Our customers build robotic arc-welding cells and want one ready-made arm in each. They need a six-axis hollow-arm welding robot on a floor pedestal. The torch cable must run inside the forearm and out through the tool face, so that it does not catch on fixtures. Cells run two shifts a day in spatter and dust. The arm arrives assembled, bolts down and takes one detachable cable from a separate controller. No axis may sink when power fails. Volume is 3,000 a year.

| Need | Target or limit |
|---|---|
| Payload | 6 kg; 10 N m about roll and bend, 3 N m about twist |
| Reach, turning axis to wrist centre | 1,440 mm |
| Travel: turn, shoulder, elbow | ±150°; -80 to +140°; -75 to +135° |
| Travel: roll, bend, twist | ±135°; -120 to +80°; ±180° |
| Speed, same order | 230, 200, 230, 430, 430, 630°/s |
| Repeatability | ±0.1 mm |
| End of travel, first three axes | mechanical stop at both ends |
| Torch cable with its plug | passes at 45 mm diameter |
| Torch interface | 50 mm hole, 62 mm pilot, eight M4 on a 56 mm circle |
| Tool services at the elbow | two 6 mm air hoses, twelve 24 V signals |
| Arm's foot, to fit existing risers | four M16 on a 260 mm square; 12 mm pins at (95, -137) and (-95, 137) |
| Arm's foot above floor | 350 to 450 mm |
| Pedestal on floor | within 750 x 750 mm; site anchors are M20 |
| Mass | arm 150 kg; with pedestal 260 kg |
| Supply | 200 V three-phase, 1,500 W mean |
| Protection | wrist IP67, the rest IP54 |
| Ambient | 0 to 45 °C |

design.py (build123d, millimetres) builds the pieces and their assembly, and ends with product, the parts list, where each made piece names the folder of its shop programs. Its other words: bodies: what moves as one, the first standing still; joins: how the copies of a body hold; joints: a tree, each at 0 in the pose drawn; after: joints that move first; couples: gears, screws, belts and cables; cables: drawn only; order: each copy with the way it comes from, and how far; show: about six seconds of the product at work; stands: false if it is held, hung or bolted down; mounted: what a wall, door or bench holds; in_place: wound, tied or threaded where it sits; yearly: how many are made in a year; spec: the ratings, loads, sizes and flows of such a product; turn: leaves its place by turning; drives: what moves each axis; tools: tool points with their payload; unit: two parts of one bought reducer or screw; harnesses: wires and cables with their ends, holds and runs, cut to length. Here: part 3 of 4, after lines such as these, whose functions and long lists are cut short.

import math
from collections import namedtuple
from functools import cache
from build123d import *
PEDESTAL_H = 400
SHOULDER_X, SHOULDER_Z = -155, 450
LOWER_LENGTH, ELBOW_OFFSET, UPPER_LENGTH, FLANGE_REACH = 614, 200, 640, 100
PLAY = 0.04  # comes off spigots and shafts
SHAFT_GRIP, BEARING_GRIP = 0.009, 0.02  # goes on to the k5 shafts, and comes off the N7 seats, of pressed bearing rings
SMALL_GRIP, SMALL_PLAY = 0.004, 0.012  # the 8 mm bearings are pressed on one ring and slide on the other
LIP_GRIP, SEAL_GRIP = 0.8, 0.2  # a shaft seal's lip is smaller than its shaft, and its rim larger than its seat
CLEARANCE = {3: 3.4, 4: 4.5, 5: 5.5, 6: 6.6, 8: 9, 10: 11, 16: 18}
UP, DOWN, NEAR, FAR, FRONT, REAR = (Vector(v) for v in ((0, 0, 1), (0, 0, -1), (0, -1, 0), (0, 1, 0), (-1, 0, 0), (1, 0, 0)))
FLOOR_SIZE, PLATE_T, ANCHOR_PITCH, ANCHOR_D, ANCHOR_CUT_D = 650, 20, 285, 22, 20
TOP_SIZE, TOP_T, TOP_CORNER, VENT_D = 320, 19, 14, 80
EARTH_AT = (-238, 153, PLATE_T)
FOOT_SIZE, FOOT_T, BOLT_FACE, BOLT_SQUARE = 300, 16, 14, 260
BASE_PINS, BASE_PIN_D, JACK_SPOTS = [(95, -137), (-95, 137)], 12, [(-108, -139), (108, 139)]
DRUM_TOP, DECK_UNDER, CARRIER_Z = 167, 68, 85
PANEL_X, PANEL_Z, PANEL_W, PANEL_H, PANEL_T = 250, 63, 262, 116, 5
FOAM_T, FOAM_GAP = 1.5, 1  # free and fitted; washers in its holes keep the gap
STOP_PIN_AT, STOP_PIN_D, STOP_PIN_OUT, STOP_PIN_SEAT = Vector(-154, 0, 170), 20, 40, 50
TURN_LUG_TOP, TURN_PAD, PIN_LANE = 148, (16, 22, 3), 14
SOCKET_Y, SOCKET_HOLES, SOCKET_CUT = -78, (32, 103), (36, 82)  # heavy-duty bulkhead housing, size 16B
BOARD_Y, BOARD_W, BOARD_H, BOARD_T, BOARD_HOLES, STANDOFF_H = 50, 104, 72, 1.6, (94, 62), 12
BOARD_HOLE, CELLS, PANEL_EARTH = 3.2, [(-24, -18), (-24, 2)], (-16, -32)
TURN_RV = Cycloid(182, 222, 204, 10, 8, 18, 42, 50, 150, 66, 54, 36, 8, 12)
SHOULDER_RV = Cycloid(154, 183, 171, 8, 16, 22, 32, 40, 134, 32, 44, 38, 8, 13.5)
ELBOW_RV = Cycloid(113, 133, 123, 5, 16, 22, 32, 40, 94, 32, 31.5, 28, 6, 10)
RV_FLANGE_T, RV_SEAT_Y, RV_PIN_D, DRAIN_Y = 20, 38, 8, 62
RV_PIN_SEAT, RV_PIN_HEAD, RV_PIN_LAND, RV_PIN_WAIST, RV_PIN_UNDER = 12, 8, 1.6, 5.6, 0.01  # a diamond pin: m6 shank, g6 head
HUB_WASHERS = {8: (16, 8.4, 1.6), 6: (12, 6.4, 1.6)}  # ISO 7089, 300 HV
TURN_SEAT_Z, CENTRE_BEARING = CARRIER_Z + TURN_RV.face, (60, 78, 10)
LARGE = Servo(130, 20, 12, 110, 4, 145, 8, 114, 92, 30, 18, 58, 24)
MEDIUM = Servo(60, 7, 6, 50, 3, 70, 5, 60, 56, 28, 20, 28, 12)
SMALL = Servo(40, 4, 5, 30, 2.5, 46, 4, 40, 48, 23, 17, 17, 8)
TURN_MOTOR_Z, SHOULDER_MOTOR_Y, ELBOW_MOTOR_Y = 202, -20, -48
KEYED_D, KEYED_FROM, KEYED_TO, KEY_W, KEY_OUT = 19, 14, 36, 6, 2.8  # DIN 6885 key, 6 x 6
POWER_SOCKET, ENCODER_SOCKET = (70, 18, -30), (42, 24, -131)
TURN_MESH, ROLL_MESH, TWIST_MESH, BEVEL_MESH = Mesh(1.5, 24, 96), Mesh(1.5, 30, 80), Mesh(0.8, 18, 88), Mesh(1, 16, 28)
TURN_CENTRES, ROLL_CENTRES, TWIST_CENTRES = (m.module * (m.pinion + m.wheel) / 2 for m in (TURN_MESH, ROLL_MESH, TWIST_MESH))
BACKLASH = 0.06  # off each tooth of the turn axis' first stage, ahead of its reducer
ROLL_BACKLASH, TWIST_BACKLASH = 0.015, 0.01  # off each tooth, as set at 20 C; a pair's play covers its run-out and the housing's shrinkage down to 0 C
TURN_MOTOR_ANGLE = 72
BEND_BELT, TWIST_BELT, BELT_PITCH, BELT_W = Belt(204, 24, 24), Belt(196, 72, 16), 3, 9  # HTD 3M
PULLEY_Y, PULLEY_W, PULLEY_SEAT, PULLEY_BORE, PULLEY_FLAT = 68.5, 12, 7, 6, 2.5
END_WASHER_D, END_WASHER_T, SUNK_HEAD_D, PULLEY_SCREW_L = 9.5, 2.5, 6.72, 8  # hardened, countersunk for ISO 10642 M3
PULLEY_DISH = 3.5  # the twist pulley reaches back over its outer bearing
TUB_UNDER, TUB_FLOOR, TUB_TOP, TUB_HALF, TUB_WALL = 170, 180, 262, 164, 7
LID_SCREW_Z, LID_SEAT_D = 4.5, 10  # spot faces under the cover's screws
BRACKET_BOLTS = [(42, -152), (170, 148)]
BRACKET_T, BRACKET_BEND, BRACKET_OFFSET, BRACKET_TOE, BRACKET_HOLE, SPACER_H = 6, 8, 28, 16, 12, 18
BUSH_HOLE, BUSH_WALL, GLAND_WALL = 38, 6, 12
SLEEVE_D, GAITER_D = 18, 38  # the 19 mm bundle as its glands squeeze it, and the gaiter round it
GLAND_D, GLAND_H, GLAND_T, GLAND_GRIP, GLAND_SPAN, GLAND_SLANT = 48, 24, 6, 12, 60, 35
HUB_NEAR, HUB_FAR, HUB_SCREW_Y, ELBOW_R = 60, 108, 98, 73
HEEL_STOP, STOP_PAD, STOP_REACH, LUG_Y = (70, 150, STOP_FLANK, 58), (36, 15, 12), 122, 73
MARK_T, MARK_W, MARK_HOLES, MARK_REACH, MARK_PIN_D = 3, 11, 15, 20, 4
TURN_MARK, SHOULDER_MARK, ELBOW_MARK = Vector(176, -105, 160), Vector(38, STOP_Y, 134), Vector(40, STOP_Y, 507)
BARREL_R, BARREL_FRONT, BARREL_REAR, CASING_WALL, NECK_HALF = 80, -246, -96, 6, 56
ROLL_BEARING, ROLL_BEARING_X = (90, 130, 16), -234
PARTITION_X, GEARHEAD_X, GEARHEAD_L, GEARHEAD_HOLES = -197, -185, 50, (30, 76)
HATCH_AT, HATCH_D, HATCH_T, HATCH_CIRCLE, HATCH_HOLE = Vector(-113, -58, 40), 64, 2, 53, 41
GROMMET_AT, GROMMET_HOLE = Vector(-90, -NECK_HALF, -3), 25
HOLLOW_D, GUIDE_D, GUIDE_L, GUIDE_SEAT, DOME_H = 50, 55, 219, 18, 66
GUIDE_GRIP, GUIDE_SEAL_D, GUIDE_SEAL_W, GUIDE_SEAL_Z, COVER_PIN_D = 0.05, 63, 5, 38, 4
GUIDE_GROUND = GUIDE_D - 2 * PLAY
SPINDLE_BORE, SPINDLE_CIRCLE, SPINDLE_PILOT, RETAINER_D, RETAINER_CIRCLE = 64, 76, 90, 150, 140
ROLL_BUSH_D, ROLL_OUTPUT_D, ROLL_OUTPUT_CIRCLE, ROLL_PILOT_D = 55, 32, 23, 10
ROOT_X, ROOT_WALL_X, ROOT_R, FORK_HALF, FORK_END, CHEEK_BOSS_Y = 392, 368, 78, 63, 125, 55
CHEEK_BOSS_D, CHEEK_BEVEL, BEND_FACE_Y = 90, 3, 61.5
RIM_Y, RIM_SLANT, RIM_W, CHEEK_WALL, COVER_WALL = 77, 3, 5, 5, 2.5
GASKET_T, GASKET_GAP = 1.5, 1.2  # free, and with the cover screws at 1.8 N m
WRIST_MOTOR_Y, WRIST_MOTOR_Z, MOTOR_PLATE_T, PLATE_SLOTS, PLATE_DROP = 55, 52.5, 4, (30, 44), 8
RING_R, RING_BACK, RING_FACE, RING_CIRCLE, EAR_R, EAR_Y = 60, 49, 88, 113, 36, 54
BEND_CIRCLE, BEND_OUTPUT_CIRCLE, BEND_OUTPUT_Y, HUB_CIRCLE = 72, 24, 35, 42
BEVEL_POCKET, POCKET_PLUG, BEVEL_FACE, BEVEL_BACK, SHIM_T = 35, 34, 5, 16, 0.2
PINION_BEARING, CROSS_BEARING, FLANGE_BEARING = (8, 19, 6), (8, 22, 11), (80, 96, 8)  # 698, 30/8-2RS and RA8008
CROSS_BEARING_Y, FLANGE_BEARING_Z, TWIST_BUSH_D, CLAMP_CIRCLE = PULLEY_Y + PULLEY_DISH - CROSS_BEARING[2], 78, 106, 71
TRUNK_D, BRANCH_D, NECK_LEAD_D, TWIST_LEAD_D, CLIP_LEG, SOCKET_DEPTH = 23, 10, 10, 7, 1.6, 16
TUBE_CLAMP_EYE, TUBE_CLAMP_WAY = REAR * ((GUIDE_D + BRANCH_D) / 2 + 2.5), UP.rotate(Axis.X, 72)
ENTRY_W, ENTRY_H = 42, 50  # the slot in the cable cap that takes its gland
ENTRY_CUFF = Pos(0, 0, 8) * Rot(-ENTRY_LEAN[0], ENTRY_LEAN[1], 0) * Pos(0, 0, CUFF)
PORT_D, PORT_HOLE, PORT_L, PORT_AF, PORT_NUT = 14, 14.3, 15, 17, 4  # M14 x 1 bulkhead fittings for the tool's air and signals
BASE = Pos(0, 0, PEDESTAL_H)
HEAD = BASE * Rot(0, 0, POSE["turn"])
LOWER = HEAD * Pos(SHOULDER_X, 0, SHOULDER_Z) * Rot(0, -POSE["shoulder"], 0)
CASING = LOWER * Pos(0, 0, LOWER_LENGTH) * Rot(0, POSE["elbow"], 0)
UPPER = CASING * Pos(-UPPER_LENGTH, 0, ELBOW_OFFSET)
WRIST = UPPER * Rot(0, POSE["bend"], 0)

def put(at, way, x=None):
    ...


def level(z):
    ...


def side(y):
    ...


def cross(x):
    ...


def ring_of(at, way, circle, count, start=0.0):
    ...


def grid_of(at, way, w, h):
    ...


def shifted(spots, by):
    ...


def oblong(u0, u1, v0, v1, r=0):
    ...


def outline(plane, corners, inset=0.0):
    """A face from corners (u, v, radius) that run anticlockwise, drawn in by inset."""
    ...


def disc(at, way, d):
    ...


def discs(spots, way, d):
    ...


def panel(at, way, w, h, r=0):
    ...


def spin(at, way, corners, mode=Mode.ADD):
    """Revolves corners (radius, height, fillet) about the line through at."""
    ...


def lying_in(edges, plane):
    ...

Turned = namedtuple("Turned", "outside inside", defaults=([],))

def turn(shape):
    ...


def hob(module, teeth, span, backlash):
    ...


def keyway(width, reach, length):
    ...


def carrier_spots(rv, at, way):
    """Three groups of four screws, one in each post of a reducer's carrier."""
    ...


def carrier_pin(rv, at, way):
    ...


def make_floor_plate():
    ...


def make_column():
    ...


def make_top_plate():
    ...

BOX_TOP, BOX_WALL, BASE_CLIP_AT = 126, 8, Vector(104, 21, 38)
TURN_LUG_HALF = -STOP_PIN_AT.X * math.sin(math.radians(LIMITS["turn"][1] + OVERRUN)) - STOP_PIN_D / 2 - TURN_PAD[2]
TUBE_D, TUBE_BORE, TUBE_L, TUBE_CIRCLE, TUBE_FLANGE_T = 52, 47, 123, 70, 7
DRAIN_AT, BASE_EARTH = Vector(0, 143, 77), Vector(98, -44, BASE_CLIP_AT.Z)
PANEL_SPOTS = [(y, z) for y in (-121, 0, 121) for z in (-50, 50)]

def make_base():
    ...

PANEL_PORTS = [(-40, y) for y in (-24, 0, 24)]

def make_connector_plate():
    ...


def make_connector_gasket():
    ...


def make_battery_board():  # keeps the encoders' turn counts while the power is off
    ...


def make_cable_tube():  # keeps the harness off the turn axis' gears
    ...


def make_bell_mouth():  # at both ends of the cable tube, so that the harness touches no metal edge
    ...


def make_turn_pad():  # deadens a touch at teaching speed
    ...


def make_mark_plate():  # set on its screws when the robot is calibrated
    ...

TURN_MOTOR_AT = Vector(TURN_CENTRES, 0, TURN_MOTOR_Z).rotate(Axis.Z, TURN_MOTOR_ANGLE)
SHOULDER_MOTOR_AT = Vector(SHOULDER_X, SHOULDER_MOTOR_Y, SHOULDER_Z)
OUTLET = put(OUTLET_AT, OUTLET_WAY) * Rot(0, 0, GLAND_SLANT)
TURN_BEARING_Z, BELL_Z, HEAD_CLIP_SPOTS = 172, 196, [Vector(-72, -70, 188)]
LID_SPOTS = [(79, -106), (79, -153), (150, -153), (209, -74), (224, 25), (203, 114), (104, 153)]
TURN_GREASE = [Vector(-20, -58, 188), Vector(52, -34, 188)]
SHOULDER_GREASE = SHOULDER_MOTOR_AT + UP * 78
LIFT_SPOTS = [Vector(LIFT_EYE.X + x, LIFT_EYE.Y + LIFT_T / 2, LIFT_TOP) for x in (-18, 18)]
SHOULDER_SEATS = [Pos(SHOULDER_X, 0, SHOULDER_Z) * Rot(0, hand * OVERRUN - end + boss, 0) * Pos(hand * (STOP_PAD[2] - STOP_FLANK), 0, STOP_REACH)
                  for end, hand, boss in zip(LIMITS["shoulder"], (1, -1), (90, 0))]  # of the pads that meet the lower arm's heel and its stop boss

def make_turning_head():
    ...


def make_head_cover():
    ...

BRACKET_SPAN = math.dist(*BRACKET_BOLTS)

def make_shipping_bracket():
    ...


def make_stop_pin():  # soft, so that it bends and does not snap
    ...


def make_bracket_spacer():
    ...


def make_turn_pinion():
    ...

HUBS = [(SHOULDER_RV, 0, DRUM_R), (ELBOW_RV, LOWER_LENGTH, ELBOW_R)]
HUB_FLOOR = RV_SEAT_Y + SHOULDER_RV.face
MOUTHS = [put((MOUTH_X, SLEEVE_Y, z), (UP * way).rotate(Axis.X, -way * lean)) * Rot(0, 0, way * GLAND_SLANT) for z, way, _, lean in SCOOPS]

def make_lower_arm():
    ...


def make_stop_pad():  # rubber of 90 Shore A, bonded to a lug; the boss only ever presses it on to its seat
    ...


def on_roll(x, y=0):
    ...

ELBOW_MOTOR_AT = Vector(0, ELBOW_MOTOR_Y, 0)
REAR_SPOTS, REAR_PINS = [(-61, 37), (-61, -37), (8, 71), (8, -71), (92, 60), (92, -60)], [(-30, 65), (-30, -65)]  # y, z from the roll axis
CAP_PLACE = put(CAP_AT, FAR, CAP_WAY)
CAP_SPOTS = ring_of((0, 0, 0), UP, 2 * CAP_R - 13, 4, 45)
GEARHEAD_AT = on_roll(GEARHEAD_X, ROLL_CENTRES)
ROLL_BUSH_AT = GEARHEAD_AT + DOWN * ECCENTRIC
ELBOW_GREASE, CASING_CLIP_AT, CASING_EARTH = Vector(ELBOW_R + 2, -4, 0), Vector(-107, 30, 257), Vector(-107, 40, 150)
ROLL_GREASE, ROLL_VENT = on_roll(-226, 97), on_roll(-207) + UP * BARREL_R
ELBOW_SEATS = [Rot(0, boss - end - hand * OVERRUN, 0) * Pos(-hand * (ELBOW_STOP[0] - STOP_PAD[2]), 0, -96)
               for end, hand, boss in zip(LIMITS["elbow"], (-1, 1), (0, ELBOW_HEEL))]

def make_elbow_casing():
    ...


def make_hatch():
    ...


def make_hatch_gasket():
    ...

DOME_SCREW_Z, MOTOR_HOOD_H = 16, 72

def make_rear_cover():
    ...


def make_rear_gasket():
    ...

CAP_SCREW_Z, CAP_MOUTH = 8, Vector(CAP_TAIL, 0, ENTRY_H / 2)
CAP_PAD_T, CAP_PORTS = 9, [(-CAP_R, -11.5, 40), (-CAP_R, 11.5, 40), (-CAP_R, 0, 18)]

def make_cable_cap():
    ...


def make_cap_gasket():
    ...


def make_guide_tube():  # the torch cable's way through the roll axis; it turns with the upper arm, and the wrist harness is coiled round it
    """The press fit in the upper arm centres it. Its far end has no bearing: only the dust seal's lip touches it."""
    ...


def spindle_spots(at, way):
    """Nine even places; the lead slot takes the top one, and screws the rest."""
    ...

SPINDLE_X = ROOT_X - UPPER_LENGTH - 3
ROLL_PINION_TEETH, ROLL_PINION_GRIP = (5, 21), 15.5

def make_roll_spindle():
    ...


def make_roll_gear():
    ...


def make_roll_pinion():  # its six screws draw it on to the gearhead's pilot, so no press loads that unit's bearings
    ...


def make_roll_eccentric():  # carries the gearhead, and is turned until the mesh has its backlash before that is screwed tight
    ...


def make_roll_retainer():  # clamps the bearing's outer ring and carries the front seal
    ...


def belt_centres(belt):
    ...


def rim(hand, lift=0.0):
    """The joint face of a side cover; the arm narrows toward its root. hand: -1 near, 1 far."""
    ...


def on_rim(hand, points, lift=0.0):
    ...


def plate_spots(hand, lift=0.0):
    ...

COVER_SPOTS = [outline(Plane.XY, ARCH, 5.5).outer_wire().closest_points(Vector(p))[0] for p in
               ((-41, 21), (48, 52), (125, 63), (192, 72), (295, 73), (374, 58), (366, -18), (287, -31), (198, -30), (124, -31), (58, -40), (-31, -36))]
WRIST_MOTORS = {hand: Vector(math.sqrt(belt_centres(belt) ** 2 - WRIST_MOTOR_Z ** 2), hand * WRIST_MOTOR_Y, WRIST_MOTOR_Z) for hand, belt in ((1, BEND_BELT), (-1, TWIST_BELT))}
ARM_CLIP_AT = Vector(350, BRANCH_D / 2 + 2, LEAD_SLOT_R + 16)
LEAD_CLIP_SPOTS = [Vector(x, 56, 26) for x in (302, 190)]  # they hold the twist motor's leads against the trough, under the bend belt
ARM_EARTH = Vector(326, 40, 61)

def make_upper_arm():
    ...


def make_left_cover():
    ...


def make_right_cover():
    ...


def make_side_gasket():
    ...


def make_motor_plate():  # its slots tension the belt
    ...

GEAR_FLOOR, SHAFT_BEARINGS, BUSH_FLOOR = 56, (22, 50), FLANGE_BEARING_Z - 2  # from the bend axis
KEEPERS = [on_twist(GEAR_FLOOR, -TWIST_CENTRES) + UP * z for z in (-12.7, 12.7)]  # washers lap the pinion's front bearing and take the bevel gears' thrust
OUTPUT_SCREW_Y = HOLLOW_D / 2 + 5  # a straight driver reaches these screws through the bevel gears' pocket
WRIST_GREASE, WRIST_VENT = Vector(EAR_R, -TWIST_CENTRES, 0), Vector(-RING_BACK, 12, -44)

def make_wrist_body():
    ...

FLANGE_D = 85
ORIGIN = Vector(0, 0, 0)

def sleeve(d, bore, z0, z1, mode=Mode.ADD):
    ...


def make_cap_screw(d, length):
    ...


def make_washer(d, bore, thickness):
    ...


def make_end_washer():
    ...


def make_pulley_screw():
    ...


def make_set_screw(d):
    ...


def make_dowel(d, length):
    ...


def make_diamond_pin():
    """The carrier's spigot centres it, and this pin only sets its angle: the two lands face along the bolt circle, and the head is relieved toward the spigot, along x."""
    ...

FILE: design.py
def make_cup_plug():
    with BuildPart() as plug:
        sleeve(POCKET_PLUG + 0.2, 0, 0, 5)  # DIN 443: the oversize rim springs in as it is driven home
        sleeve(POCKET_PLUG - 2, 0, 1, 5, Mode.SUBTRACT)
    return plug.part


@cache
def make_grease_nipple():
    with BuildPart() as nipple:
        spin(ORIGIN, UP, [(0, -5.5), (3, -5.5), (3, 3), (2.2, 5.5), (3.25, 7.5), (2.2, 10.5), (0, 10.5)])
        with BuildSketch():
            RegularPolygon(3.5, 6, major_radius=False)
        extrude(amount=3)
    return nipple.part


@cache
def make_bearing_ring(bore, d, width, outer):
    """The rolling elements are drawn as a rib of the outer ring that runs in the inner ring's groove"""
    wall, gap = (d - bore) / 2, 0.03 * outer
    r, rib = bore / 2 + 0.36 * wall + gap, 0.16 * wall
    race = [(r, 0), (r, width / 2 - rib), (r - rib, width / 2), (r, width / 2 + rib), (r, width)]
    far, edge = (d / 2, -0.3) if outer else (bore / 2, 0.3)
    with BuildPart() as ring:
        spin(ORIGIN, UP, [*race, (far + edge, width), (far, width - 0.3), (far, 0.3), (far + edge, 0)])
    return ring.part


def make_shaft_seal(shaft, d, width):
    section = [(0.93, 0), (1, 0.1), (1, 0.9), (0.93, 1), (0.72, 1), (0.72, 0.28), (0.36, 0.28), (0.42, 0.9), (0.25, 0.95), (0, 0.72), (0.2, 0.28), (0.22, 0)]
    with BuildPart() as seal:
        spin(ORIGIN, UP, [(((1 - a) * (shaft - LIP_GRIP) + a * (d + SEAL_GRIP)) / 2, b * width) for a, b in section])
    return seal.part


def make_o_ring(rv):
    with BuildPart() as ring:
        Torus(rv.body / 2 - 0.6, 1)
    return ring.part


def make_reducer_case(rv):
    with BuildPart() as case:
        sleeve(rv.body - PLAY, rv.carrier + 0.04, -rv.back, rv.front)
        sleeve(rv.flange, rv.body - 2, 0, RV_FLANGE_T)
        sleeve(rv.body, rv.body - 3.2, -10, -7.3, Mode.SUBTRACT)  # O-ring groove
        with BuildSketch(level(-3)):  # ring of pins
            Circle(rv.carrier / 2 + 2.5)
            with PolarLocations(rv.carrier / 2 + 2.5, 40):
                Circle(2, mode=Mode.SUBTRACT)
        extrude(amount=23, mode=Mode.SUBTRACT)
        extrude(discs(ring_of(ORIGIN, UP, rv.circle, rv.bolts), UP, CLEARANCE[rv.bolt]), RV_FLANGE_T, mode=Mode.SUBTRACT)
    return case.part


def make_reducer_carrier(rv):
    with BuildPart() as carrier:
        sleeve(rv.carrier - PLAY, rv.bore, 1 - rv.back, -4)
        extrude(discs(ring_of((0, 0, -4), UP, 2 * rv.posts, 3), UP, rv.post), 32)
        sleeve(rv.carrier - PLAY, rv.bore, 28, rv.face)
        extrude(discs(carrier_spots(rv, (0, 0, rv.face), UP), DOWN, rv.screw), 18, mode=Mode.SUBTRACT)
        if rv is TURN_RV:
            sleeve(CENTRE_BEARING[1], 0, 28, 29 + CENTRE_BEARING[2], Mode.SUBTRACT)
            extrude(disc((0, -DRAIN_Y, 28), UP, 6), rv.face, mode=Mode.SUBTRACT)
        else:
            extrude(disc(carrier_pin(rv, (0, 0, rv.face), UP), DOWN, RV_PIN_D + 0.02), 9, mode=Mode.SUBTRACT)
    return carrier.part


def make_reducer_discs(rv):
    """Two cycloidal discs on three cranks, each with its spur wheel."""
    wheel = (rv.carrier - rv.bore) / 2 - 9
    cranks = ring_of(ORIGIN, UP, rv.bore + wheel, 3, 60)
    with BuildPart() as train:
        extrude(discs(shifted(cranks, DOWN * 4), UP, wheel / 2), 32)
        extrude(discs(shifted(cranks, UP * 21), UP, wheel), 6)
        for z in (-2, 9):
            sleeve(rv.carrier, rv.bore, z, z + 10)
        extrude(discs(ring_of((0, 0, -2), UP, 2 * rv.posts, 3), UP, rv.post + 2), 21, mode=Mode.SUBTRACT)
    return train.part


def make_input_gear(motor_y):
    end = RV_SEAT_Y - motor_y + 27
    with BuildPart() as gear:
        spin(ORIGIN, UP, [(KEYED_D / 2, KEYED_FROM + 0.5), (15, KEYED_FROM + 0.5), (15, 44), (11, 48), (11, end - 10), (15.5, end - 8), (15.5, end), (5.5, end), (5.5, KEYED_TO + 10),
                          (3.3, KEYED_TO + 10), (3.3, KEYED_TO), (KEYED_D / 2, KEYED_TO)])
        keyway(KEY_W, KEYED_D / 2 + KEY_OUT, KEYED_TO)
    return gear.part


def make_centre_gear():  # shut in between a bearing in the reducer's carrier and one in the head
    bore, _, width = CENTRE_BEARING
    with BuildPart() as gear:
        turn(Turned([(bore - 0.02, width), (TURN_RV.bore - 0.06, 50), (TURN_MESH.module * (TURN_MESH.wheel + 2), 14), (65, 2), (bore + SHAFT_GRIP, width)], [(TUBE_D + 2, 86)]))
        hob(TURN_MESH.module, TURN_MESH.wheel, (60, 74), BACKLASH)
    return gear.part


@cache
def make_stator(m):
    with BuildPart() as stator:
        extrude(panel(ORIGIN, DOWN, m.flange, m.flange, m.corner), m.flange_t)
        with BuildSketch(level(-m.flange_t)):
            if m is LARGE:  # finned frame
                Circle(m.body / 2 - 7)
                with PolarLocations(m.body / 2 - 5, 24, 7.5):
                    Rectangle(10, 4)
            else:
                RectangleRounded(m.body, m.body, 2 * m.corner)
        extrude(amount=m.flange_t - m.stator)
        sleeve(m.pilot - PLAY, 0, 0, m.pilot_h)
        if m is LARGE:
            x, y, z = POWER_SOCKET
            extrude(panel((x - 5, y - 6, z), NEAR, 36, 26, 4), 28)
            extrude(disc(POWER_SOCKET, NEAR, 19), 6)
            extrude(discs(ring_of(ORIGIN, UP, m.circle, 4, 45), DOWN, CLEARANCE[m.bolt]), m.flange_t, mode=Mode.SUBTRACT)
        elif m is MEDIUM:
            extrude([panel(p, FRONT, 12, 9, 1) for p in side_sockets(m)], 2)
        else:
            extrude(discs(ring_of(ORIGIN, UP, m.circle, 2, 45), DOWN, m.bolt), m.flange_t + 2, mode=Mode.SUBTRACT)
        sleeve(m.shaft + 0.04, 0, -m.stator, m.pilot_h, Mode.SUBTRACT)
        sleeve(m.rotor + 1, 0, -m.stator, -m.flange_t - 4, Mode.SUBTRACT)
    return stator.part


def side_sockets(m):
    return [Vector(m.body / 2 + 1, y, -10) for y in (-10, 10)]


def tail_sockets(m):
    return [Vector(m.body / 2, y, 1 - m.stator - m.brake - m.encoder / 2) for y in (-7, 7)]


MOTOR_END_SPOTS = ring_of((0, 0, -LARGE.stator - LARGE.brake), UP, 94, 4, 55)


@cache
def make_brake(m):
    tail = -m.stator - m.brake
    with BuildPart() as brake:
        with BuildSketch(level(tail)):
            Circle(m.body / 2 - 2) if m is LARGE else RectangleRounded(m.body, m.body, m.corner)
        extrude(amount=m.brake)
        if m is LARGE:
            chamfer(lying_in(brake.edges(), level(tail)), 3)
            extrude(discs(MOTOR_END_SPOTS, UP, 4), 12, mode=Mode.SUBTRACT)
        sleeve(m.rotor + 4, 0, -m.stator - 7, -m.stator, Mode.SUBTRACT)
        sleeve(m.shaft + 0.04, 0, tail, -m.stator, Mode.SUBTRACT)
    return brake.part


@cache
def make_encoder(m):
    foot = -m.stator - m.brake
    with BuildPart() as encoder:
        extrude(panel((17, 0, foot), DOWN, 72, 44, 6) if m is LARGE else panel((0, 0, foot), DOWN, m.body - 2, m.body - 2, 2 * m.corner), m.encoder)
        fillet(lying_in(encoder.edges(), level(foot - m.encoder)), 2)
        if m is LARGE:
            extrude(disc(ENCODER_SOCKET, NEAR, 13), 4)
        elif m is SMALL:
            extrude([panel(p, FRONT, 12, 9, 1) for p in tail_sockets(m)], 2)
        sleeve(m.shaft + 12, 0, foot - 9, foot, Mode.SUBTRACT)
    return encoder.part


def keyed_end(d, z0, z1, key, thread):
    sleeve(d - 0.02, 0, z0, z1)
    extrude(panel((d / 2 + key / 2 - 0.5, 0, (z0 + z1) / 2), FRONT, key - 0.02, z1 - z0 - 2, key / 2 - 0.1), key)
    sleeve(thread, 0, z1 - 2.5 * thread, z1, Mode.SUBTRACT)


def pulley_end(z, relief=0.0):
    """A shaft's end with a flat and a thread for a pulley at z; the shoulder stays so far short of it as relief says."""
    tip = z + PULLEY_SEAT - 0.3
    sleeve(PULLEY_BORE - 0.02, 0, z - relief, tip)
    extrude(outline(level(z - relief), oblong(PULLEY_FLAT - 0.02, 5, -5, 5)), PULLEY_SEAT + relief, mode=Mode.SUBTRACT)
    sleeve(3, 0, tip - 6.5, tip, Mode.SUBTRACT)


@cache
def make_rotor(m):
    tail = -m.stator - m.brake
    shoulder = {LARGE: KEYED_FROM, MEDIUM: 22, SMALL: PULLEY_Y - WRIST_MOTOR_Y}[m]
    with BuildPart() as rotor:
        sleeve(m.shaft, 0, tail - 5, shoulder)
        sleeve(m.rotor, 0, 3 - m.stator, -m.flange_t - 4.1)  # magnets
        sleeve(m.rotor + 2, 0, -m.stator - 6.9, -m.stator - 3)  # brake disc
        sleeve(m.shaft + 9, 0, tail - 6, tail - 5)  # code disc
        if m is LARGE:
            keyed_end(KEYED_D, KEYED_FROM, KEYED_TO, KEY_W, 6)
        elif m is SMALL:
            pulley_end(shoulder)
    return rotor.part

def make_gearhead_case():
    with BuildPart() as case:
        extrude(panel(ORIGIN, DOWN, 52, 88, 12), 8)
        sleeve(58, 0, -GEARHEAD_L, 0)
        extrude(panel((0, 0, -GEARHEAD_L), UP, MEDIUM.flange, MEDIUM.flange, MEDIUM.corner), 10)
        sleeve(MEDIUM.pilot - PLAY, 0, 0, 6)
        spin(ORIGIN, UP, [(0, -GEARHEAD_L), (25, -GEARHEAD_L), (25, -46), (22, -46), (22, -12), (ROLL_OUTPUT_D / 2 + 0.02, -12), (ROLL_OUTPUT_D / 2 + 0.02, 6), (0, 6)], Mode.SUBTRACT)
        extrude(discs(grid_of(ORIGIN, UP, *GEARHEAD_HOLES), DOWN, 5.8), 8, mode=Mode.SUBTRACT)
    return case.part


def make_gearhead_carrier():
    with BuildPart() as carrier:
        spin(ORIGIN, UP, [(0, -27), (6.5, -27), (6.5, -42), (21, -42), (21, -12.1), (0, -12.1)])
        sleeve(ROLL_OUTPUT_D, 0, -13, 7)
        sleeve(ROLL_PILOT_D, 0, 7, 12)
        extrude(discs(ring_of((0, 0, 7), UP, ROLL_OUTPUT_CIRCLE, 6), DOWN, 5), 11, mode=Mode.SUBTRACT)
    return carrier.part


BEND_PORTS = ring_of((0, 0, 30), UP, 36, 2, 90)  # grease in and out


def make_bend_case():
    """Strain wave unit, drawn from its output face: circular spline and bearing housing."""
    seat_z = BEND_FACE_Y - BEND_OUTPUT_Y
    with BuildPart() as case:
        spin(ORIGIN, UP, [(22, 4), (29.98, 4), (29.98, seat_z), (40, seat_z), (40, 30), (5.02, 30), (5.02, 25), (22, 25), (22, 12), (24, 10), (22, 8)])
        extrude(discs(ring_of((0, 0, 30), UP, BEND_CIRCLE, 6, 20), DOWN, CLEARANCE[4]), 4, mode=Mode.SUBTRACT)
        extrude(discs(BEND_PORTS, DOWN, 6), 5, mode=Mode.SUBTRACT)
    return case.part


def make_bend_flexspline():
    with BuildPart() as cup:
        spin(ORIGIN, UP, [(0, 0), (21.98, 0), (21.98, 8), (23.98, 10), (21.98, 12), (21.98, 24), (21.2, 24), (21.2, 12), (0, 12)])
        extrude(discs(ring_of(ORIGIN, UP, BEND_OUTPUT_CIRCLE, 6), UP, 5), 9, mode=Mode.SUBTRACT)
    return cup.part


def make_wave_generator():
    with BuildPart() as generator:
        sleeve(42, 0, 17, 24)
        sleeve(10, 0, 24, PULLEY_Y - BEND_OUTPUT_Y)
        pulley_end(PULLEY_Y - BEND_OUTPUT_Y)
    return generator.part


@cache
def make_pulley(teeth):
    r = teeth * BELT_PITCH / (2 * math.pi) - 0.38
    with BuildPart() as pulley:
        with BuildSketch(level(0 if r < 20 else -PULLEY_DISH)):
            Circle(r)
            with PolarLocations(r, teeth):
                Polygon((0.3, 1.15), (-1.28, 0.7), (-1.28, -0.7), (0.3, -1.15), align=None, mode=Mode.SUBTRACT)
        extrude(amount=PULLEY_W)
        if r < 20:
            for z in (0, PULLEY_W - 1):
                sleeve(2 * r + 4, 0, z, z + 1)
        else:
            spin(ORIGIN, UP, [(0, -PULLEY_DISH), (r - 4.5, -PULLEY_DISH), (r - 4.5, 5.5), (7, 5.5), (7, 1), (6, 1), (6, 0), (0, 0)], Mode.SUBTRACT)
        sleeve(END_WASHER_D + 0.3, 0, PULLEY_SEAT, PULLEY_W, Mode.SUBTRACT)
        with BuildSketch():
            Circle(PULLEY_BORE / 2)
            split(bisect_by=cross(PULLEY_FLAT), keep=Keep.BOTTOM)
        extrude(amount=PULLEY_SEAT, mode=Mode.SUBTRACT)
    return pulley.part


def belt_run(belt, groove):
    """Radii, lean and length of the straight run, where along it the first tooth lies, and the driver's turn; groove: the driven pulley's turn."""
    r1, r2 = (n * BELT_PITCH / (2 * math.pi) for n in (belt.driven, belt.driver))
    lean = math.asin((r1 - r2) / belt_centres(belt))
    run = belt_centres(belt) * math.cos(lean)
    first = (math.pi / 2 - lean - math.radians(groove)) * r1 % BELT_PITCH
    return r1, r2, lean, run, first, math.degrees(math.pi / 2 - lean - (first - run) % BELT_PITCH / r2)


def make_belt(belt, groove):
    r1, r2, lean, run, first, _ = belt_run(belt, groove)
    centres, wrap = belt_centres(belt), r2 * (math.pi - 2 * lean)

    def point(s, h):
        s %= belt.teeth * BELT_PITCH
        if s < run:
            return Vector(s, r1 + h).rotate(Axis.Z, -math.degrees(lean))
        if s < run + wrap:
            return Vector(centres, 0) + Vector(0, r2 + h).rotate(Axis.Z, -math.degrees(lean + (s - run) / r2))
        if s < 2 * run + wrap:
            return Vector(2 * run + wrap - s, -r1 - h).rotate(Axis.Z, math.degrees(lean))
        return Vector(0, -r1 - h).rotate(Axis.Z, math.degrees(lean - (s - 2 * run - wrap) / r1))

    inside = [point(first + k * BELT_PITCH + u, h) for k in range(belt.teeth) for u, h in ((-1.05, -0.36), (-0.55, -1.5), (0.55, -1.5), (1.05, -0.36))]
    a, b, c, d = (point(s, 0.8) for s in (0, run, run + wrap, 2 * run + wrap))
    with BuildPart() as loop:
        with BuildLine() as back:
            Line(a, b)
            ThreePointArc(b, (centres + r2 + 0.8, 0), c)
            Line(c, d)
            ThreePointArc(d, (-r1 - 0.8, 0), a)
        extrude(Face(back.wire(), [Wire.make_polygon(inside)]), BELT_W, dir=UP)
    return loop.part


def bevel_teeth(teeth, mate, face=BEVEL_FACE):
    """A straight bevel gear's cone and teeth: apex at the origin, one tooth on +x."""
    m, cone, pressure = BEVEL_MESH.module, math.atan2(teeth, mate), math.radians(20)
    length, pitch = m * math.hypot(teeth, mate) / 2, m * teeth / 2 / math.cos(cone)
    base = pitch * math.cos(pressure)

    def spot(along, up, across=0):
        return Vector(length * math.sin(cone) + up * math.cos(cone), across, length * math.cos(cone) - up * math.sin(cone)) * (along / length)

    def flank(r):
        roll = math.acos(base / max(r, base))
        half = (math.pi * m / 2 - TWIST_BACKLASH) / (2 * pitch) + math.tan(pressure) - pressure - math.tan(roll) + roll
        return r * math.cos(half) - pitch, r * math.sin(half)

    toe, heel = spot(length - face - 0.1, -1.25 * m), spot(length + 0.1, -1.25 * m)
    back = spot(length + 0.1, -2.5 * m)
    spin(ORIGIN, UP, [(0, toe.Z), (toe.X, toe.Z), (heel.X, heel.Z), (back.X, back.Z), (0, back.Z)])
    flanks = [flank(pitch + k * m) for k in (-1.4, -0.9, -0.55, -0.3, 0, 0.35, 0.7, 1)]
    section = [*flanks, *((up, -across) for up, across in flanks[::-1])]
    tooth = Solid.make_loft([Wire.make_polygon([spot(along, *p) for p in section]) for along in (length - face, length)], True)
    add([tooth.rotate(Axis.Z, 360 * k / teeth) for k in range(teeth)])


def make_bevel_pinion():
    with BuildPart() as pinion:
        bevel_teeth(BEVEL_MESH.pinion, BEVEL_MESH.wheel)
        end, relief = PULLEY_Y + PULLEY_DISH - TWIST_CENTRES, 0.3  # the pulley clamps the bearing's inner ring
        sleeve(11.4, 0, 15, CROSS_BEARING_Y - SHIM_T - TWIST_CENTRES)
        sleeve(CROSS_BEARING[0] - SMALL_PLAY, 0, 15, end - relief)
        pulley_end(end, relief)
    return pinion.part


def make_bevel_wheel():
    with BuildPart() as wheel:
        bevel_teeth(BEVEL_MESH.wheel, BEVEL_MESH.pinion)
        sleeve(12, 0, 9, BEVEL_BACK)
        with BuildSketch():
            Circle(PULLEY_BORE / 2)
            split(bisect_by=cross(PULLEY_FLAT + 0.03), keep=Keep.BOTTOM)
        extrude(amount=BEVEL_BACK, mode=Mode.SUBTRACT)
        sleeve(PULLEY_BORE, 0, BEVEL_BACK - 0.5, BEVEL_BACK, Mode.SUBTRACT)
    return wheel.part


@cache
def make_grommet(bore, hole):
    """It sits in a wall that lies below z = 0, and is slit to go round a harness that has its plugs on."""
    r, lip = hole / 2, hole / 2 + 3
    with BuildPart() as grommet:
        spin(ORIGIN, UP, [(bore / 2, -BUSH_WALL - 3), (r - 0.5, -BUSH_WALL - 3), (r + 1.2, -BUSH_WALL), (r, -BUSH_WALL), (r, 0), (lip, 0), (lip, 3, 1.5), (bore / 2, 3)])
        extrude(outline(level(3), oblong(0, lip + 1, -0.1, 0.1)), -BUSH_WALL - 6, mode=Mode.SUBTRACT)
    return grommet.part


@cache
def make_gaiter_gland():
    """Its bore clamps the bundle, and the socket above that the gaiter's cuff."""
    with BuildPart() as gland:
        with BuildSketch():
            SlotCenterToCenter(GLAND_SPAN, 13)
            with GridLocations(GLAND_SPAN, 0, 2, 1):
                Circle(CLEARANCE[5] / 2, mode=Mode.SUBTRACT)
        extrude(amount=GLAND_T)
        spin(ORIGIN, UP, [(0, 0), (GLAND_D / 2, 0), (GLAND_D / 2, GLAND_H, 1.5), (GAITER_D / 2, GLAND_H, 1), (GAITER_D / 2, GLAND_GRIP), (0, GLAND_GRIP)])
        sleeve(SLEEVE_D, 0, 0, GLAND_GRIP, Mode.SUBTRACT)
    return gland.part


def make_entry_gland():
    """The cable cap's wall slides down into its groove. Its socket leans outward and down, so that the gaiter bows without twisting."""
    with BuildPart() as gland:
        spin(ENTRY_CUFF.position, Plane(ENTRY_CUFF).z_dir, oblong(GAITER_D / 2, GLAND_D / 2, -32, (GLAND_H - GLAND_GRIP) / 2, 1))
        split(bisect_by=level(3))
        extrude(outline(level(0), [(-ENTRY_W / 2, -ENTRY_H / 2), (ENTRY_W / 2, -ENTRY_H / 2), *((x, ENTRY_H / 2, 3) for x in (ENTRY_W / 2, -ENTRY_W / 2))]), -BUSH_WALL)
        extrude([panel((0, 1.5, z), UP, ENTRY_W + lap, ENTRY_H + 3) for z, lap in ((0, 10), (-BUSH_WALL - 3, 7))], 3)
        sleeve(SLEEVE_D, 0, -BUSH_WALL - 3, 3, Mode.SUBTRACT)
    return gland.part


def clip_eye(d):
    return Vector(0, -d / 2 - 9, d / 2 + 2)


@cache
def make_p_clip(d):
    with BuildPart() as clip:
        extrude(disc(clip_eye(d), REAR, d + 4), 6, both=True)
        extrude(outline(level(0), oblong(-6, 6, clip_eye(d).Y + 1, 6)), CLIP_LEG)
        extrude(disc(clip_eye(d), REAR, d), 6, both=True, mode=Mode.SUBTRACT)
        sleeve(5.3, 0, 0, CLIP_LEG, Mode.SUBTRACT)
    return clip.part


def make_tube_clamp():
    """A band round the guide tube, with a slanted eye for the wrist harness."""
    with BuildPart() as clamp:
        sleeve(GUIDE_D + 3, GUIDE_GROUND, -4, 4)
        extrude(disc(TUBE_CLAMP_EYE, TUBE_CLAMP_WAY, BRANCH_D + 4), 4, both=True)
        extrude(disc(TUBE_CLAMP_EYE, TUBE_CLAMP_WAY, BRANCH_D), 4, both=True, mode=Mode.SUBTRACT)
    return clamp.part


@cache
def make_port_nut():
    with BuildPart() as nut:
        with BuildSketch():
            RegularPolygon(PORT_AF / 2, 6, major_radius=False)
            Circle(PORT_D / 2, mode=Mode.SUBTRACT)
        extrude(amount=PORT_NUT)
    return nut.part


@cache
def make_air_port():
    with BuildPart() as port:
        add(make_port_nut())
        sleeve(PORT_D, 0, -PORT_L, PORT_NUT)
        sleeve(12, 0, 0, 12)
        sleeve(6, 0, PORT_NUT, 12, Mode.SUBTRACT)
        sleeve(4, 0, -PORT_L, PORT_NUT, Mode.SUBTRACT)
    return port.part


@cache
def make_signal_port():
    """It goes through its wall from the inside, with its wires on."""
    with BuildPart() as port:
        add(make_port_nut())
        sleeve(PORT_D, 0, -PORT_L, PORT_NUT)
        sleeve(8.4, 0, -PORT_L, 8 - PORT_L, Mode.SUBTRACT)
    return port.part


def make_base_socket():
    with BuildPart() as socket:
        extrude(panel(ORIGIN, UP, 43, SOCKET_HOLES[1] + 10, 4), 4)
        extrude(panel(ORIGIN, UP, 43, SOCKET_HOLES[1] - 10, 5), 28)
        extrude(panel((0, 0, 28), DOWN, 37, SOCKET_HOLES[1] - 16, 3), 14, mode=Mode.SUBTRACT)
        extrude(panel(ORIGIN, DOWN, SOCKET_CUT[0] - 2, SOCKET_CUT[1] - 2, 2), SOCKET_DEPTH)  # crimp insert
        extrude(outline(side(-24), [(-27, 12), (-21, 12), (-21, 16), (-24, 16), (-24, 33, 1), (-27, 33, 1)]), 48, dir=FAR)  # locking lever
        extrude(discs(grid_of(ORIGIN, UP, *SOCKET_HOLES), UP, CLEARANCE[4]), 4, mode=Mode.SUBTRACT)
    return socket.part


# ======== Where the pieces lie

def point(frame, *at):
    return list((frame * Pos(Vector(*at))).position)


def direction(frame, *way):
    return list((frame * Pos(Vector(*way).normalized())).position - frame.position)


def turned_by(degrees):
    return Rot(0, 0, degrees)


def raised(z):
    return Pos(0, 0, z)


PANEL = BASE * put((PANEL_X + FOAM_GAP, 0, PANEL_Z), REAR)
BOARD = PANEL * put((BOARD_Y, 0, PANEL_T - STANDOFF_H), DOWN)
TRUNK_CLIPS = [BASE * put(BASE_CLIP_AT, DOWN, FRONT), HEAD * put(HEAD_CLIP_SPOTS[0], UP, FAR)]
BRANCH_CLIPS = [CASING * put(CASING_CLIP_AT, REAR) * turned_by(10), UPPER * put(ARM_CLIP_AT, NEAR)]
LEAD_CLIPS = [UPPER * put(p, FAR, FRONT) for p in LEAD_CLIP_SPOTS]
BRACKET = HEAD * put((*BRACKET_BOLTS[0], TUB_TOP + SPACER_H), UP, Vector(BRACKET_BOLTS[1]) - Vector(BRACKET_BOLTS[0]))
REAR_COVER, CAP, HATCH = (CASING * face * raised(GASKET_GAP) for face in (put(on_roll(BARREL_REAR), REAR), CAP_PLACE, put(HATCH_AT, NEAR)))
ON_GASKET = raised(-(GASKET_T + GASKET_GAP) / 2)
GLANDS = [HEAD * OUTLET, *(LOWER * mouth for mouth in MOUTHS), CAP * put(CAP_MOUTH, REAR)]
REDUCERS = {"Turn": TURN_RV, "Shoulder": SHOULDER_RV, "Elbow": ELBOW_RV}
CASES = {"Turn": HEAD * put((0, 0, TURN_SEAT_Z), DOWN), "Shoulder": HEAD * put((SHOULDER_X, RV_SEAT_Y, SHOULDER_Z), FAR), "Elbow": CASING * put((0, RV_SEAT_Y, 0), FAR)}
CARRIERS = {"Turn": BASE * put((0, 0, TURN_SEAT_Z), DOWN), "Shoulder": LOWER * put((0, RV_SEAT_Y, 0), FAR), "Elbow": LOWER * put((0, RV_SEAT_Y, LOWER_LENGTH), FAR)}
LARGE_MOTORS = [HEAD * put(TURN_MOTOR_AT, DOWN), HEAD * put(SHOULDER_MOTOR_AT, FAR), CASING * put(ELBOW_MOTOR_AT, FAR, DOWN)]
LARGE_ROTORS = [HEAD * put(TURN_MOTOR_AT, DOWN, -TURN_MOTOR_AT) * turned_by(180 / TURN_MESH.pinion), *LARGE_MOTORS[1:]]
CENTRE_GEAR = HEAD * raised(TURN_SEAT_Z - 39) * turned_by(TURN_MOTOR_ANGLE)
ROLL = CASING * put(on_roll(0), REAR)
TUBE_CLAMP = ROLL * raised(-161) * turned_by(50)
GEARHEAD = CASING * put(GEARHEAD_AT, FRONT)
ROLL_MOTOR, ROLL_SHAFT = GEARHEAD * raised(-GEARHEAD_L), GEARHEAD * turned_by(180 / ROLL_MESH.pinion)
BEND, CROSS_AXIS, TOOL = UPPER * put(ORIGIN, FAR), WRIST * put(ORIGIN, NEAR, FRONT), WRIST * put(ORIGIN, FRONT, NEAR)
PINION_SHAFT = WRIST * put((0, -TWIST_CENTRES, 0), FRONT, NEAR) * turned_by(180 / BEVEL_MESH.wheel)
TWIST_GEAR_TURN = (180 - 180 * TWIST_MESH.pinion / BEVEL_MESH.wheel) / TWIST_MESH.wheel
SMALL_MOTORS = [UPPER * put(WRIST_MOTORS[hand], FAR * hand, REAR * hand) for hand in (1, -1)]
BELTS = [UPPER * put(ORIGIN, FAR * hand, WRIST_MOTORS[hand]) for hand in (1, -1)]
GROOVES = [0, (BELTS[1].inverse() * CROSS_AXIS).orientation.Z]
DRIVERS = [frame * Pos(belt_centres(belt), 0, 0) * turned_by(belt_run(belt, groove)[-1]) for frame, belt, groove in zip(BELTS, (BEND_BELT, TWIST_BELT), GROOVES)]
PULLEYS = [frame * raised(PULLEY_Y) for frame in (BELTS[0], DRIVERS[0], CROSS_AXIS * raised(PULLEY_DISH), DRIVERS[1])]
BASE_BOLTS = grid_of((0, 0, BOLT_FACE), UP, BOLT_SQUARE, BOLT_SQUARE)
NIPPLES = [HEAD * put(TURN_GREASE[0], UP), HEAD * put(SHOULDER_GREASE, NEAR), LOWER * put((0, HUB_FAR, LOWER_LENGTH), FAR),
           CASING * put(ROLL_GREASE, FRONT), WRIST * put(WRIST_GREASE, REAR)]
FLUSH_PLUGS = [CASING * put(ROLL_VENT, UP), WRIST * put(WRIST_VENT, REAR), *(BEND * Pos(p) * raised(BEND_OUTPUT_Y + 1) for p in BEND_PORTS)]
MARKS = [BASE * put(TURN_MARK, UP, FRONT), LOWER * put(SHOULDER_MARK, NEAR, DOWN), LOWER * put(ELBOW_MARK, NEAR, UP)]
TURN_PADS = [BASE * put((-STOP_PIN_AT.X - 2, k * TURN_LUG_HALF, TURN_LUG_TOP - TURN_PAD[0] / 2), FAR * k, UP) for k in (-1, 1)]
STOP_PADS = [lug * put((0, LUG_Y - STOP_PAD[1] / 2, 0), way, UP) for lug, way in ((HEAD * SHOULDER_SEATS[0], FRONT), (HEAD * SHOULDER_SEATS[1], REAR),
                                                                                         (CASING * ELBOW_SEATS[0], REAR), (CASING * ELBOW_SEATS[1], FRONT))]


def standing(frame, way, spots):
    return [frame * put(p, way) for p in spots]


def circling(frame, z, circle, count, start=0.0, way=UP):
    return standing(frame, way, ring_of((0, 0, z), UP, circle, count, start))


PORTS = [*standing(PANEL, UP, [(*p, PANEL_T) for p in PANEL_PORTS]), *standing(CAP, FRONT, CAP_PORTS)]  # air A, air B and signals, in and out
SIGNAL_PORTS = [PORTS[k] * put((0, 0, -wall), DOWN) for k, wall in ((2, PANEL_T), (5, CAP_PAD_T))]
PORT_NUTS = [frame * raised(0 if k % 3 == 2 else -wall - PORT_NUT) for k, (frame, wall) in enumerate(zip(PORTS, 3 * [PANEL_T] + 3 * [CAP_PAD_T]))]
EARTHS = [PANEL * put((*PANEL_EARTH, 0), DOWN), BASE * put(BASE_EARTH, DOWN), CASING * put(CASING_EARTH, REAR), UPPER * put(ARM_EARTH, FAR)]
HUB_SEATS = {name: standing(CARRIERS[name], UP, carrier_spots(REDUCERS[name], (0, 0, HUB_SCREW_Y - RV_SEAT_Y), UP)) for name in ("Shoulder", "Elbow")}
SCREWS = {  # ISO 4762, class 12.9: thread, length, places
    "Base bolt": (16, 35, standing(BASE, UP, shifted(BASE_BOLTS, UP * 3))),
    "Pedestal earth screw": (10, 16, [Pos(EARTH_AT)]),
    "Panel screw": (5, 16, standing(PANEL, UP, [(*p, PANEL_T) for p in PANEL_SPOTS])),
    "Socket screw": (4, 8, standing(PANEL, UP, grid_of((SOCKET_Y, 0, PANEL_T + 4), UP, *SOCKET_HOLES))),
    "Earth screw": (5, 6, [EARTHS[0] * raised(1)]),
    "Bonding screw": (5, 10, [frame * raised(1) for frame in EARTHS[1:]]),
    "Board screw": (3, 6, standing(BOARD, UP, grid_of((0, 0, BOARD_T), UP, *BOARD_HOLES))),
    "Clip screw": (5, 10, [frame * raised(CLIP_LEG) for frame in [*TRUNK_CLIPS, *BRANCH_CLIPS, *LEAD_CLIPS]]),
    "Gland screw": (5, 16, [p for frame in GLANDS[:3] for p in circling(frame, GLAND_T, GLAND_SPAN, 2)]),
    "Cable tube screw": (4, 16, circling(BASE, DECK_UNDER - TUBE_FLANGE_T, TUBE_CIRCLE, 4, 45, DOWN)),
    **{f"{name} case screw": (rv.bolt, length, circling(CASES[name], RV_FLANGE_T, rv.circle, rv.bolts)) for (name, rv), length in zip(REDUCERS.items(), (40, 35, 30))},
    "Turn carrier screw": (TURN_RV.screw, 30, standing(BASE, DOWN, carrier_spots(TURN_RV, (0, 0, DECK_UNDER), DOWN))),
    **{f"{name} carrier screw": (d, length, [frame * raised(HUB_WASHERS[d][2]) for frame in HUB_SEATS[name]])
       for name, d, length in (("Shoulder", SHOULDER_RV.screw, 35), ("Elbow", ELBOW_RV.screw, 30))},
    "Large motor screw": (8, 25, [p for frame in LARGE_MOTORS for p in circling(frame, -LARGE.flange_t, LARGE.circle, 4, 45, DOWN)]),
    "Motor end screw": (4, 10, [p for frame in LARGE_MOTORS for p in standing(frame, DOWN, MOTOR_END_SPOTS)]),  # the motors come with them
    "Turn pinion screw": (6, 16, [LARGE_ROTORS[0] * raised(KEYED_TO + 3)]),
    "Input gear screw": (6, 20, [frame * raised(KEYED_TO + 10) for frame in LARGE_ROTORS[1:]]),
    "Grease plug": (6, 10, [HEAD * put(TURN_GREASE[1], UP), LOWER * put((0, HUB_FAR, 0), FAR), CASING * put(ELBOW_GREASE, REAR)]),
    "Drain plug": (8, 12, [BASE * put(DRAIN_AT, FAR)]),
    "Lug screw": (4, 6, standing(HEAD, UP, LIFT_SPOTS)),
    "Head cover screw": (5, 16, standing(HEAD, UP, [(*p, TUB_TOP + LID_SCREW_Z) for p in LID_SPOTS])),
    "Bracket screw": (10, 40, standing(BRACKET, UP, [(x, 0, BRACKET_T) for x in (0, BRACKET_SPAN)])),
    "Mark screw": (4, 10, [p for frame in MARKS for p in circling(frame, MARK_T, MARK_HOLES, 2)]),
    "Hatch screw": (4, 10, circling(HATCH, HATCH_T, HATCH_CIRCLE, 4, 45)),
    "Cap screw": (4, 16, standing(CAP, UP, shifted(CAP_SPOTS, UP * CAP_SCREW_Z))),
    "Rear cover screw": (5, 25, standing(REAR_COVER, UP, [(*p, DOME_SCREW_Z) for p in REAR_SPOTS])),
    "Roll retainer screw": (4, 16, circling(ROLL, BARREL_FRONT + 5, RETAINER_CIRCLE, 8, 22.5, DOWN)),
    "Spindle screw": (5, 75, standing(ROLL, UP, spindle_spots((0, 0, SPINDLE_X + 63), UP))),
    "Gearhead screw": (5, 16, standing(GEARHEAD, DOWN, grid_of((0, 0, -8), UP, *GEARHEAD_HOLES))),
    "Roll pinion screw": (5, 25, circling(ROLL_SHAFT, 7 + ROLL_PINION_GRIP, ROLL_OUTPUT_CIRCLE, 6)),
    "Small motor screw": (4, 10, [p for frame in SMALL_MOTORS for p in circling(frame, MOTOR_PLATE_T, SMALL.circle, 2, 45)]),
    "Motor plate screw": (4, 10, [p for hand in (1, -1) for p in standing(UPPER, FAR * hand, plate_spots(hand, MOTOR_PLATE_T))]),
    "Bend case screw": (4, 10, circling(BEND, BEND_OUTPUT_Y + 30, BEND_CIRCLE, 6, 20)),
    "Bend output screw": (5, 12, circling(WRIST * put(ORIGIN, FAR), OUTPUT_SCREW_Y, BEND_OUTPUT_CIRCLE, 6, 0, DOWN)),
    "Wrist hub screw": (3, 16, circling(CROSS_AXIS, EAR_Y + 8, HUB_CIRCLE, 4, 45)),
    "Keeper screw": (3, 6, standing(WRIST, FRONT, shifted(KEEPERS, FRONT * 0.8))),
    "Clamp screw": (3, 20, circling(TOOL, FLANGE_REACH - 7.5, CLAMP_CIRCLE, 8)),
    "Flange retainer screw": (3, 12, circling(TOOL, RING_FACE + 5, RING_CIRCLE, 8, 22.5)),
    "Side cover screw": (4, 10, [p for hand in (-1, 1) for p in standing(UPPER, rim(hand).z_dir, on_rim(hand, COVER_SPOTS, GASKET_GAP + COVER_WALL))]),
}
BEARINGS = {  # what it is, bore, outside, width, places
    "Centre gear bearing": ("thin section ball bearing", *CENTRE_BEARING, [HEAD * raised(TURN_BEARING_Z)]),
    "Roll bearing": ("crossed roller bearing", *ROLL_BEARING, [ROLL * raised(ROLL_BEARING_X)]),
    "Support bearing": ("sealed thin section ball bearing with C3 clearance,", 50, 65, 7, [CROSS_AXIS * raised(CHEEK_BOSS_Y)]),  # both rings are pressed
    "Cross shaft bearing": ("sealed double-row angular contact ball bearing", *CROSS_BEARING, [CROSS_AXIS * raised(CROSS_BEARING_Y)]),
    "Pinion bearing": ("ball bearing", *PINION_BEARING, [PINION_SHAFT * raised(z) for z in SHAFT_BEARINGS[::-1]]),
    "Flange bearing": ("crossed roller bearing", *FLANGE_BEARING, [TOOL * raised(FLANGE_BEARING_Z)]),
}
SEALS = {  # shaft, outside, width, place of the air side
    "Tube seal": (TUBE_D, 68, 8, HEAD * put((0, 0, TURN_BEARING_Z + 19), DOWN)),
    "Roll front seal": (100, 115, 8, ROLL * raised(BARREL_FRONT)),
    "Roll rear seal": (90, 100, 6, ROLL * put((0, 0, PARTITION_X + 6), DOWN)),
    "Guide seal": (GUIDE_D, GUIDE_SEAL_D, GUIDE_SEAL_W, REAR_COVER * raised(GUIDE_SEAL_Z)),  # it keeps dust out, so the tube enters from its back
    "Flange front seal": (FLANGE_D, FLANGE_D + 10, 5, TOOL * put((0, 0, RING_FACE + 7), DOWN)),
    "Flange rear seal": (55, 63, 5, TOOL * raised(GEAR_FLOOR - 5)),
}


def screws(name):
    d, length, places = SCREWS[name]
    return [place * make_cap_screw(d, length) for place in places]


def rings(name, outer):
    _, *size, places = BEARINGS[name]
    return [place * make_bearing_ring(*size, outer) for place in places]


def seal(name):
    *size, place = SEALS[name]
    return place * make_shaft_seal(*size)


if __name__ == "__main__":
    spacer, side_gasket, motor_plate = make_bracket_spacer(), make_side_gasket(), make_motor_plate()
    bell_mouth, turn_pad, stop_pad, mark_plate = make_bell_mouth(), make_turn_pad(), make_stop_pad(), make_mark_plate()
    assembly = Compound(children=[
        Location() * make_floor_plate(),  # Floor plate-1
        raised(PLATE_T) * make_column(),  # Column-1
        raised(PEDESTAL_H - TOP_T) * make_top_plate(),  # Top plate-1
        *[BASE * Pos(*p, -15) * make_dowel(BASE_PIN_D, 30) for p in BASE_PINS],  # Base pin
        BASE * make_base(),  # Base-1
        *[BASE * Pos(p) * make_washer(30, 17, 3) for p in BASE_BOLTS],  # Base washer
        PANEL * raised(-(FOAM_T + FOAM_GAP) / 2) * make_connector_gasket(),  # Connector gasket-1
        *[PANEL * Pos(*p, -FOAM_GAP) * make_washer(10, 5.3, FOAM_GAP) for p in PANEL_SPOTS],  # Gasket washer
        PANEL * make_connector_plate(),  # Connector plate-1
        PANEL * Pos(SOCKET_Y, 0, PANEL_T) * make_base_socket(),  # Base socket-1
        *[frame * make_washer(10, 5.3, 1) for frame in EARTHS],  # Earth lock washer
        *[BOARD * Pos(p) * make_washer(4.2, 3, STANDOFF_H) for p in grid_of((0, 0, -STANDOFF_H), UP, *BOARD_HOLES)],  # Standoff
        BOARD * make_battery_board(),  # Battery board-1
        BASE * raised(DECK_UNDER - TUBE_FLANGE_T) * make_cable_tube(),  # Cable tube-1
        *[frame * bell_mouth for frame in (BASE * put((0, 0, DECK_UNDER - TUBE_FLANGE_T), DOWN), HEAD * raised(BELL_Z))],  # Bell mouth
        *[frame * turn_pad for frame in TURN_PADS],  # Turn pad
        *[frame * stop_pad for frame in STOP_PADS],  # Stop pad
        *[frame * mark_plate for frame in MARKS],  # Mark plate
        *[frame * make_p_clip(TRUNK_D) for frame in TRUNK_CLIPS],  # Harness clip
        *[frame * make_p_clip(BRANCH_D) for frame in BRANCH_CLIPS],  # Branch clip
        *[frame * make_p_clip(TWIST_LEAD_D) for frame in LEAD_CLIPS],  # Lead clip
        *[PORTS[k] * make_air_port() for k in (0, 1, 3, 4)],  # Air port
        *[frame * make_signal_port() for frame in SIGNAL_PORTS],  # Signal port
        *[frame * make_port_nut() for frame in PORT_NUTS],  # Port nut
        HEAD * make_turning_head(),  # Turning head-1

        HEAD * Pos(STOP_PIN_AT) * raised(-STOP_PIN_OUT) * make_stop_pin(),  # Stop pin-1
        HEAD * raised(TUB_TOP) * make_head_cover(),  # Head cover-1
        *[HEAD * Pos(*p, TUB_TOP) * spacer for p in BRACKET_BOLTS],  # Bracket spacer
        BRACKET * make_shipping_bracket(),  # Shipping bracket-1
        CASES["Turn"] * make_reducer_case(TURN_RV),  # Turn reducer case-1
        CARRIERS["Turn"] * make_reducer_carrier(TURN_RV),  # Turn reducer carrier-1
        CARRIERS["Turn"] * make_reducer_discs(TURN_RV),  # Turn reducer discs-1
        CENTRE_GEAR * make_bearing_ring(*CENTRE_BEARING, True),  # Turn reducer bearing outer-1
        CENTRE_GEAR * make_bearing_ring(*CENTRE_BEARING, False),  # Turn reducer bearing inner-1
        CASES["Turn"] * raised(-8.65) * make_o_ring(TURN_RV),  # Turn O-ring-1
        CASES["Shoulder"] * make_reducer_case(SHOULDER_RV),  # Shoulder reducer case-1
        CARRIERS["Shoulder"] * make_reducer_carrier(SHOULDER_RV),  # Shoulder reducer carrier-1
        CARRIERS["Shoulder"] * make_reducer_discs(SHOULDER_RV),  # Shoulder reducer discs-1
        CASES["Shoulder"] * raised(-8.65) * make_o_ring(SHOULDER_RV),  # Shoulder O-ring-1
        CASES["Elbow"] * make_reducer_case(ELBOW_RV),  # Elbow reducer case-1
        CARRIERS["Elbow"] * make_reducer_carrier(ELBOW_RV),  # Elbow reducer carrier-1
        CARRIERS["Elbow"] * make_reducer_discs(ELBOW_RV),  # Elbow reducer discs-1
        CASES["Elbow"] * raised(-8.65) * make_o_ring(ELBOW_RV),  # Elbow O-ring-1
        CENTRE_GEAR * make_centre_gear(),  # Centre gear-1
        *[frame * make_stator(LARGE) for frame in LARGE_MOTORS],  # Large motor stator
        *[frame * make_brake(LARGE) for frame in LARGE_MOTORS],  # Large motor brake
        *[frame * make_encoder(LARGE) for frame in LARGE_MOTORS],  # Large motor encoder
        *[frame * make_rotor(LARGE) for frame in LARGE_ROTORS],  # Large motor rotor
        LARGE_ROTORS[0] * raised(KEYED_FROM) * make_turn_pinion(),  # Turn pinion-1
        LARGE_ROTORS[0] * raised(KEYED_TO + 0.5) * make_washer(22, 6.6, 2.5),  # Turn pinion washer-1
        LARGE_ROTORS[1] * make_input_gear(SHOULDER_MOTOR_Y),  # Shoulder input gear-1
        LARGE_ROTORS[2] * make_input_gear(ELBOW_MOTOR_Y),  # Elbow input gear-1
        *[frame * make_grease_nipple() for frame in NIPPLES],  # Grease nipple
        *[frame * make_set_screw(6) for frame in FLUSH_PLUGS],  # Flush plug
        LOWER * make_lower_arm(),  # Lower arm-1
        *[LOWER * put(carrier_pin(rv, (0, HUB_FLOOR + RV_PIN_SEAT, z), FAR), NEAR) * make_diamond_pin() for rv, z, r in HUBS],  # Carrier pin
        *[frame * make_washer(*HUB_WASHERS[SHOULDER_RV.screw]) for frame in HUB_SEATS["Shoulder"]],  # Shoulder washer
        *[frame * make_washer(*HUB_WASHERS[ELBOW_RV.screw]) for frame in HUB_SEATS["Elbow"]],  # Elbow washer
        *[frame * make_gaiter_gland() for frame in GLANDS[:3]],  # Gaiter gland
        GLANDS[3] * make_entry_gland(),  # Entry gland-1
        CASING * make_elbow_casing(),  # Elbow casing-1
        HATCH * ON_GASKET * make_hatch_gasket(),  # Hatch gasket-1
        HATCH * make_hatch(),  # Hatch-1
        CASING * put(GROMMET_AT, NEAR) * make_grommet(NECK_LEAD_D, GROMMET_HOLE),  # Motor lead grommet-1
        CAP * ON_GASKET * make_cap_gasket(),  # Cap gasket-1
        CAP * make_cable_cap(),  # Cable cap-1
        *[REAR_COVER * Pos(*p, -10) * make_dowel(COVER_PIN_D, 16) for p in REAR_PINS],  # Cover pin
        REAR_COVER * ON_GASKET * make_rear_gasket(),  # Rear gasket-1
        REAR_COVER * make_rear_cover(),  # Rear cover-1
        UPPER * put((ROOT_X - 3 - GUIDE_SEAT, 0, 0), REAR) * make_guide_tube(),  # Guide tube-1
        TUBE_CLAMP * make_tube_clamp(),  # Tube clamp-1
        CASING * put(ROLL_BUSH_AT, FRONT, UP) * make_roll_eccentric(),  # Roll eccentric-1
        GEARHEAD * make_gearhead_case(),  # Roll gearhead case-1
        ROLL_SHAFT * make_gearhead_carrier(),  # Roll gearhead carrier-1
        ROLL_MOTOR * make_stator(MEDIUM),  # Roll motor stator-1
        ROLL_MOTOR * make_brake(MEDIUM),  # Roll motor brake-1
        ROLL_MOTOR * make_encoder(MEDIUM),  # Roll motor encoder-1
        ROLL_MOTOR * make_rotor(MEDIUM),  # Roll motor rotor-1
        ROLL_SHAFT * raised(7) * make_roll_pinion(),  # Roll pinion-1
        ROLL * raised(SPINDLE_X) * make_roll_spindle(),  # Roll spindle-1
        ROLL * raised(ROLL_BEARING_X + 12) * make_roll_gear(),  # Roll gear-1
        ROLL * raised(BARREL_FRONT) * make_roll_retainer(),  # Roll retainer-1
        UPPER * make_upper_arm(),  # Upper arm-1
        *[UPPER * Location(rim(hand, (GASKET_GAP + hand * GASKET_T) / 2)) * Rot(90 + 90 * hand, 0, 0) * side_gasket for hand in (-1, 1)],  # Side gasket
        UPPER * Location(rim(-1, GASKET_GAP)) * make_left_cover(),  # Left cover-1
        UPPER * Location(rim(1, GASKET_GAP)) * make_right_cover(),  # Right cover-1
        *[frame * motor_plate for frame in SMALL_MOTORS],  # Motor plate
        *[frame * make_stator(SMALL) for frame in SMALL_MOTORS],  # Wrist motor stator
        *[frame * make_brake(SMALL) for frame in SMALL_MOTORS],  # Wrist motor brake
        *[frame * make_encoder(SMALL) for frame in SMALL_MOTORS],  # Wrist motor encoder
        *[frame * raised(WRIST_MOTOR_Y) * make_rotor(SMALL) for frame in DRIVERS],  # Wrist motor rotor
        *[frame * make_pulley(BEND_BELT.driven) for frame in PULLEYS[:2]],  # Bend pulley
        PULLEYS[2] * make_pulley(TWIST_BELT.driven),  # Twist pulley-1
        PULLEYS[3] * make_pulley(TWIST_BELT.driver),  # Twist motor pulley-1
        *[frame * raised(PULLEY_SEAT) * make_end_washer() for frame in PULLEYS],  # Pulley washer
        *[frame * raised(PULLEY_SEAT + END_WASHER_T) * make_pulley_screw() for frame in PULLEYS],  # Pulley screw
        BELTS[0] * raised(PULLEY_Y + 1.5) * make_belt(BEND_BELT, GROOVES[0]),  # Bend belt-1
        BELTS[1] * raised(PULLEY_Y + 1.5) * make_belt(TWIST_BELT, GROOVES[1]),  # Twist belt-1
        BEND * raised(BEND_OUTPUT_Y) * make_bend_case(),  # Bend reducer case-1
        WRIST * put((0, BEND_OUTPUT_Y, 0), FAR) * make_bend_flexspline(),  # Bend flexspline-1
        BELTS[0] * raised(BEND_OUTPUT_Y) * make_wave_generator(),  # Bend wave generator-1
        WRIST * make_wrist_body(),  # Wrist body-1
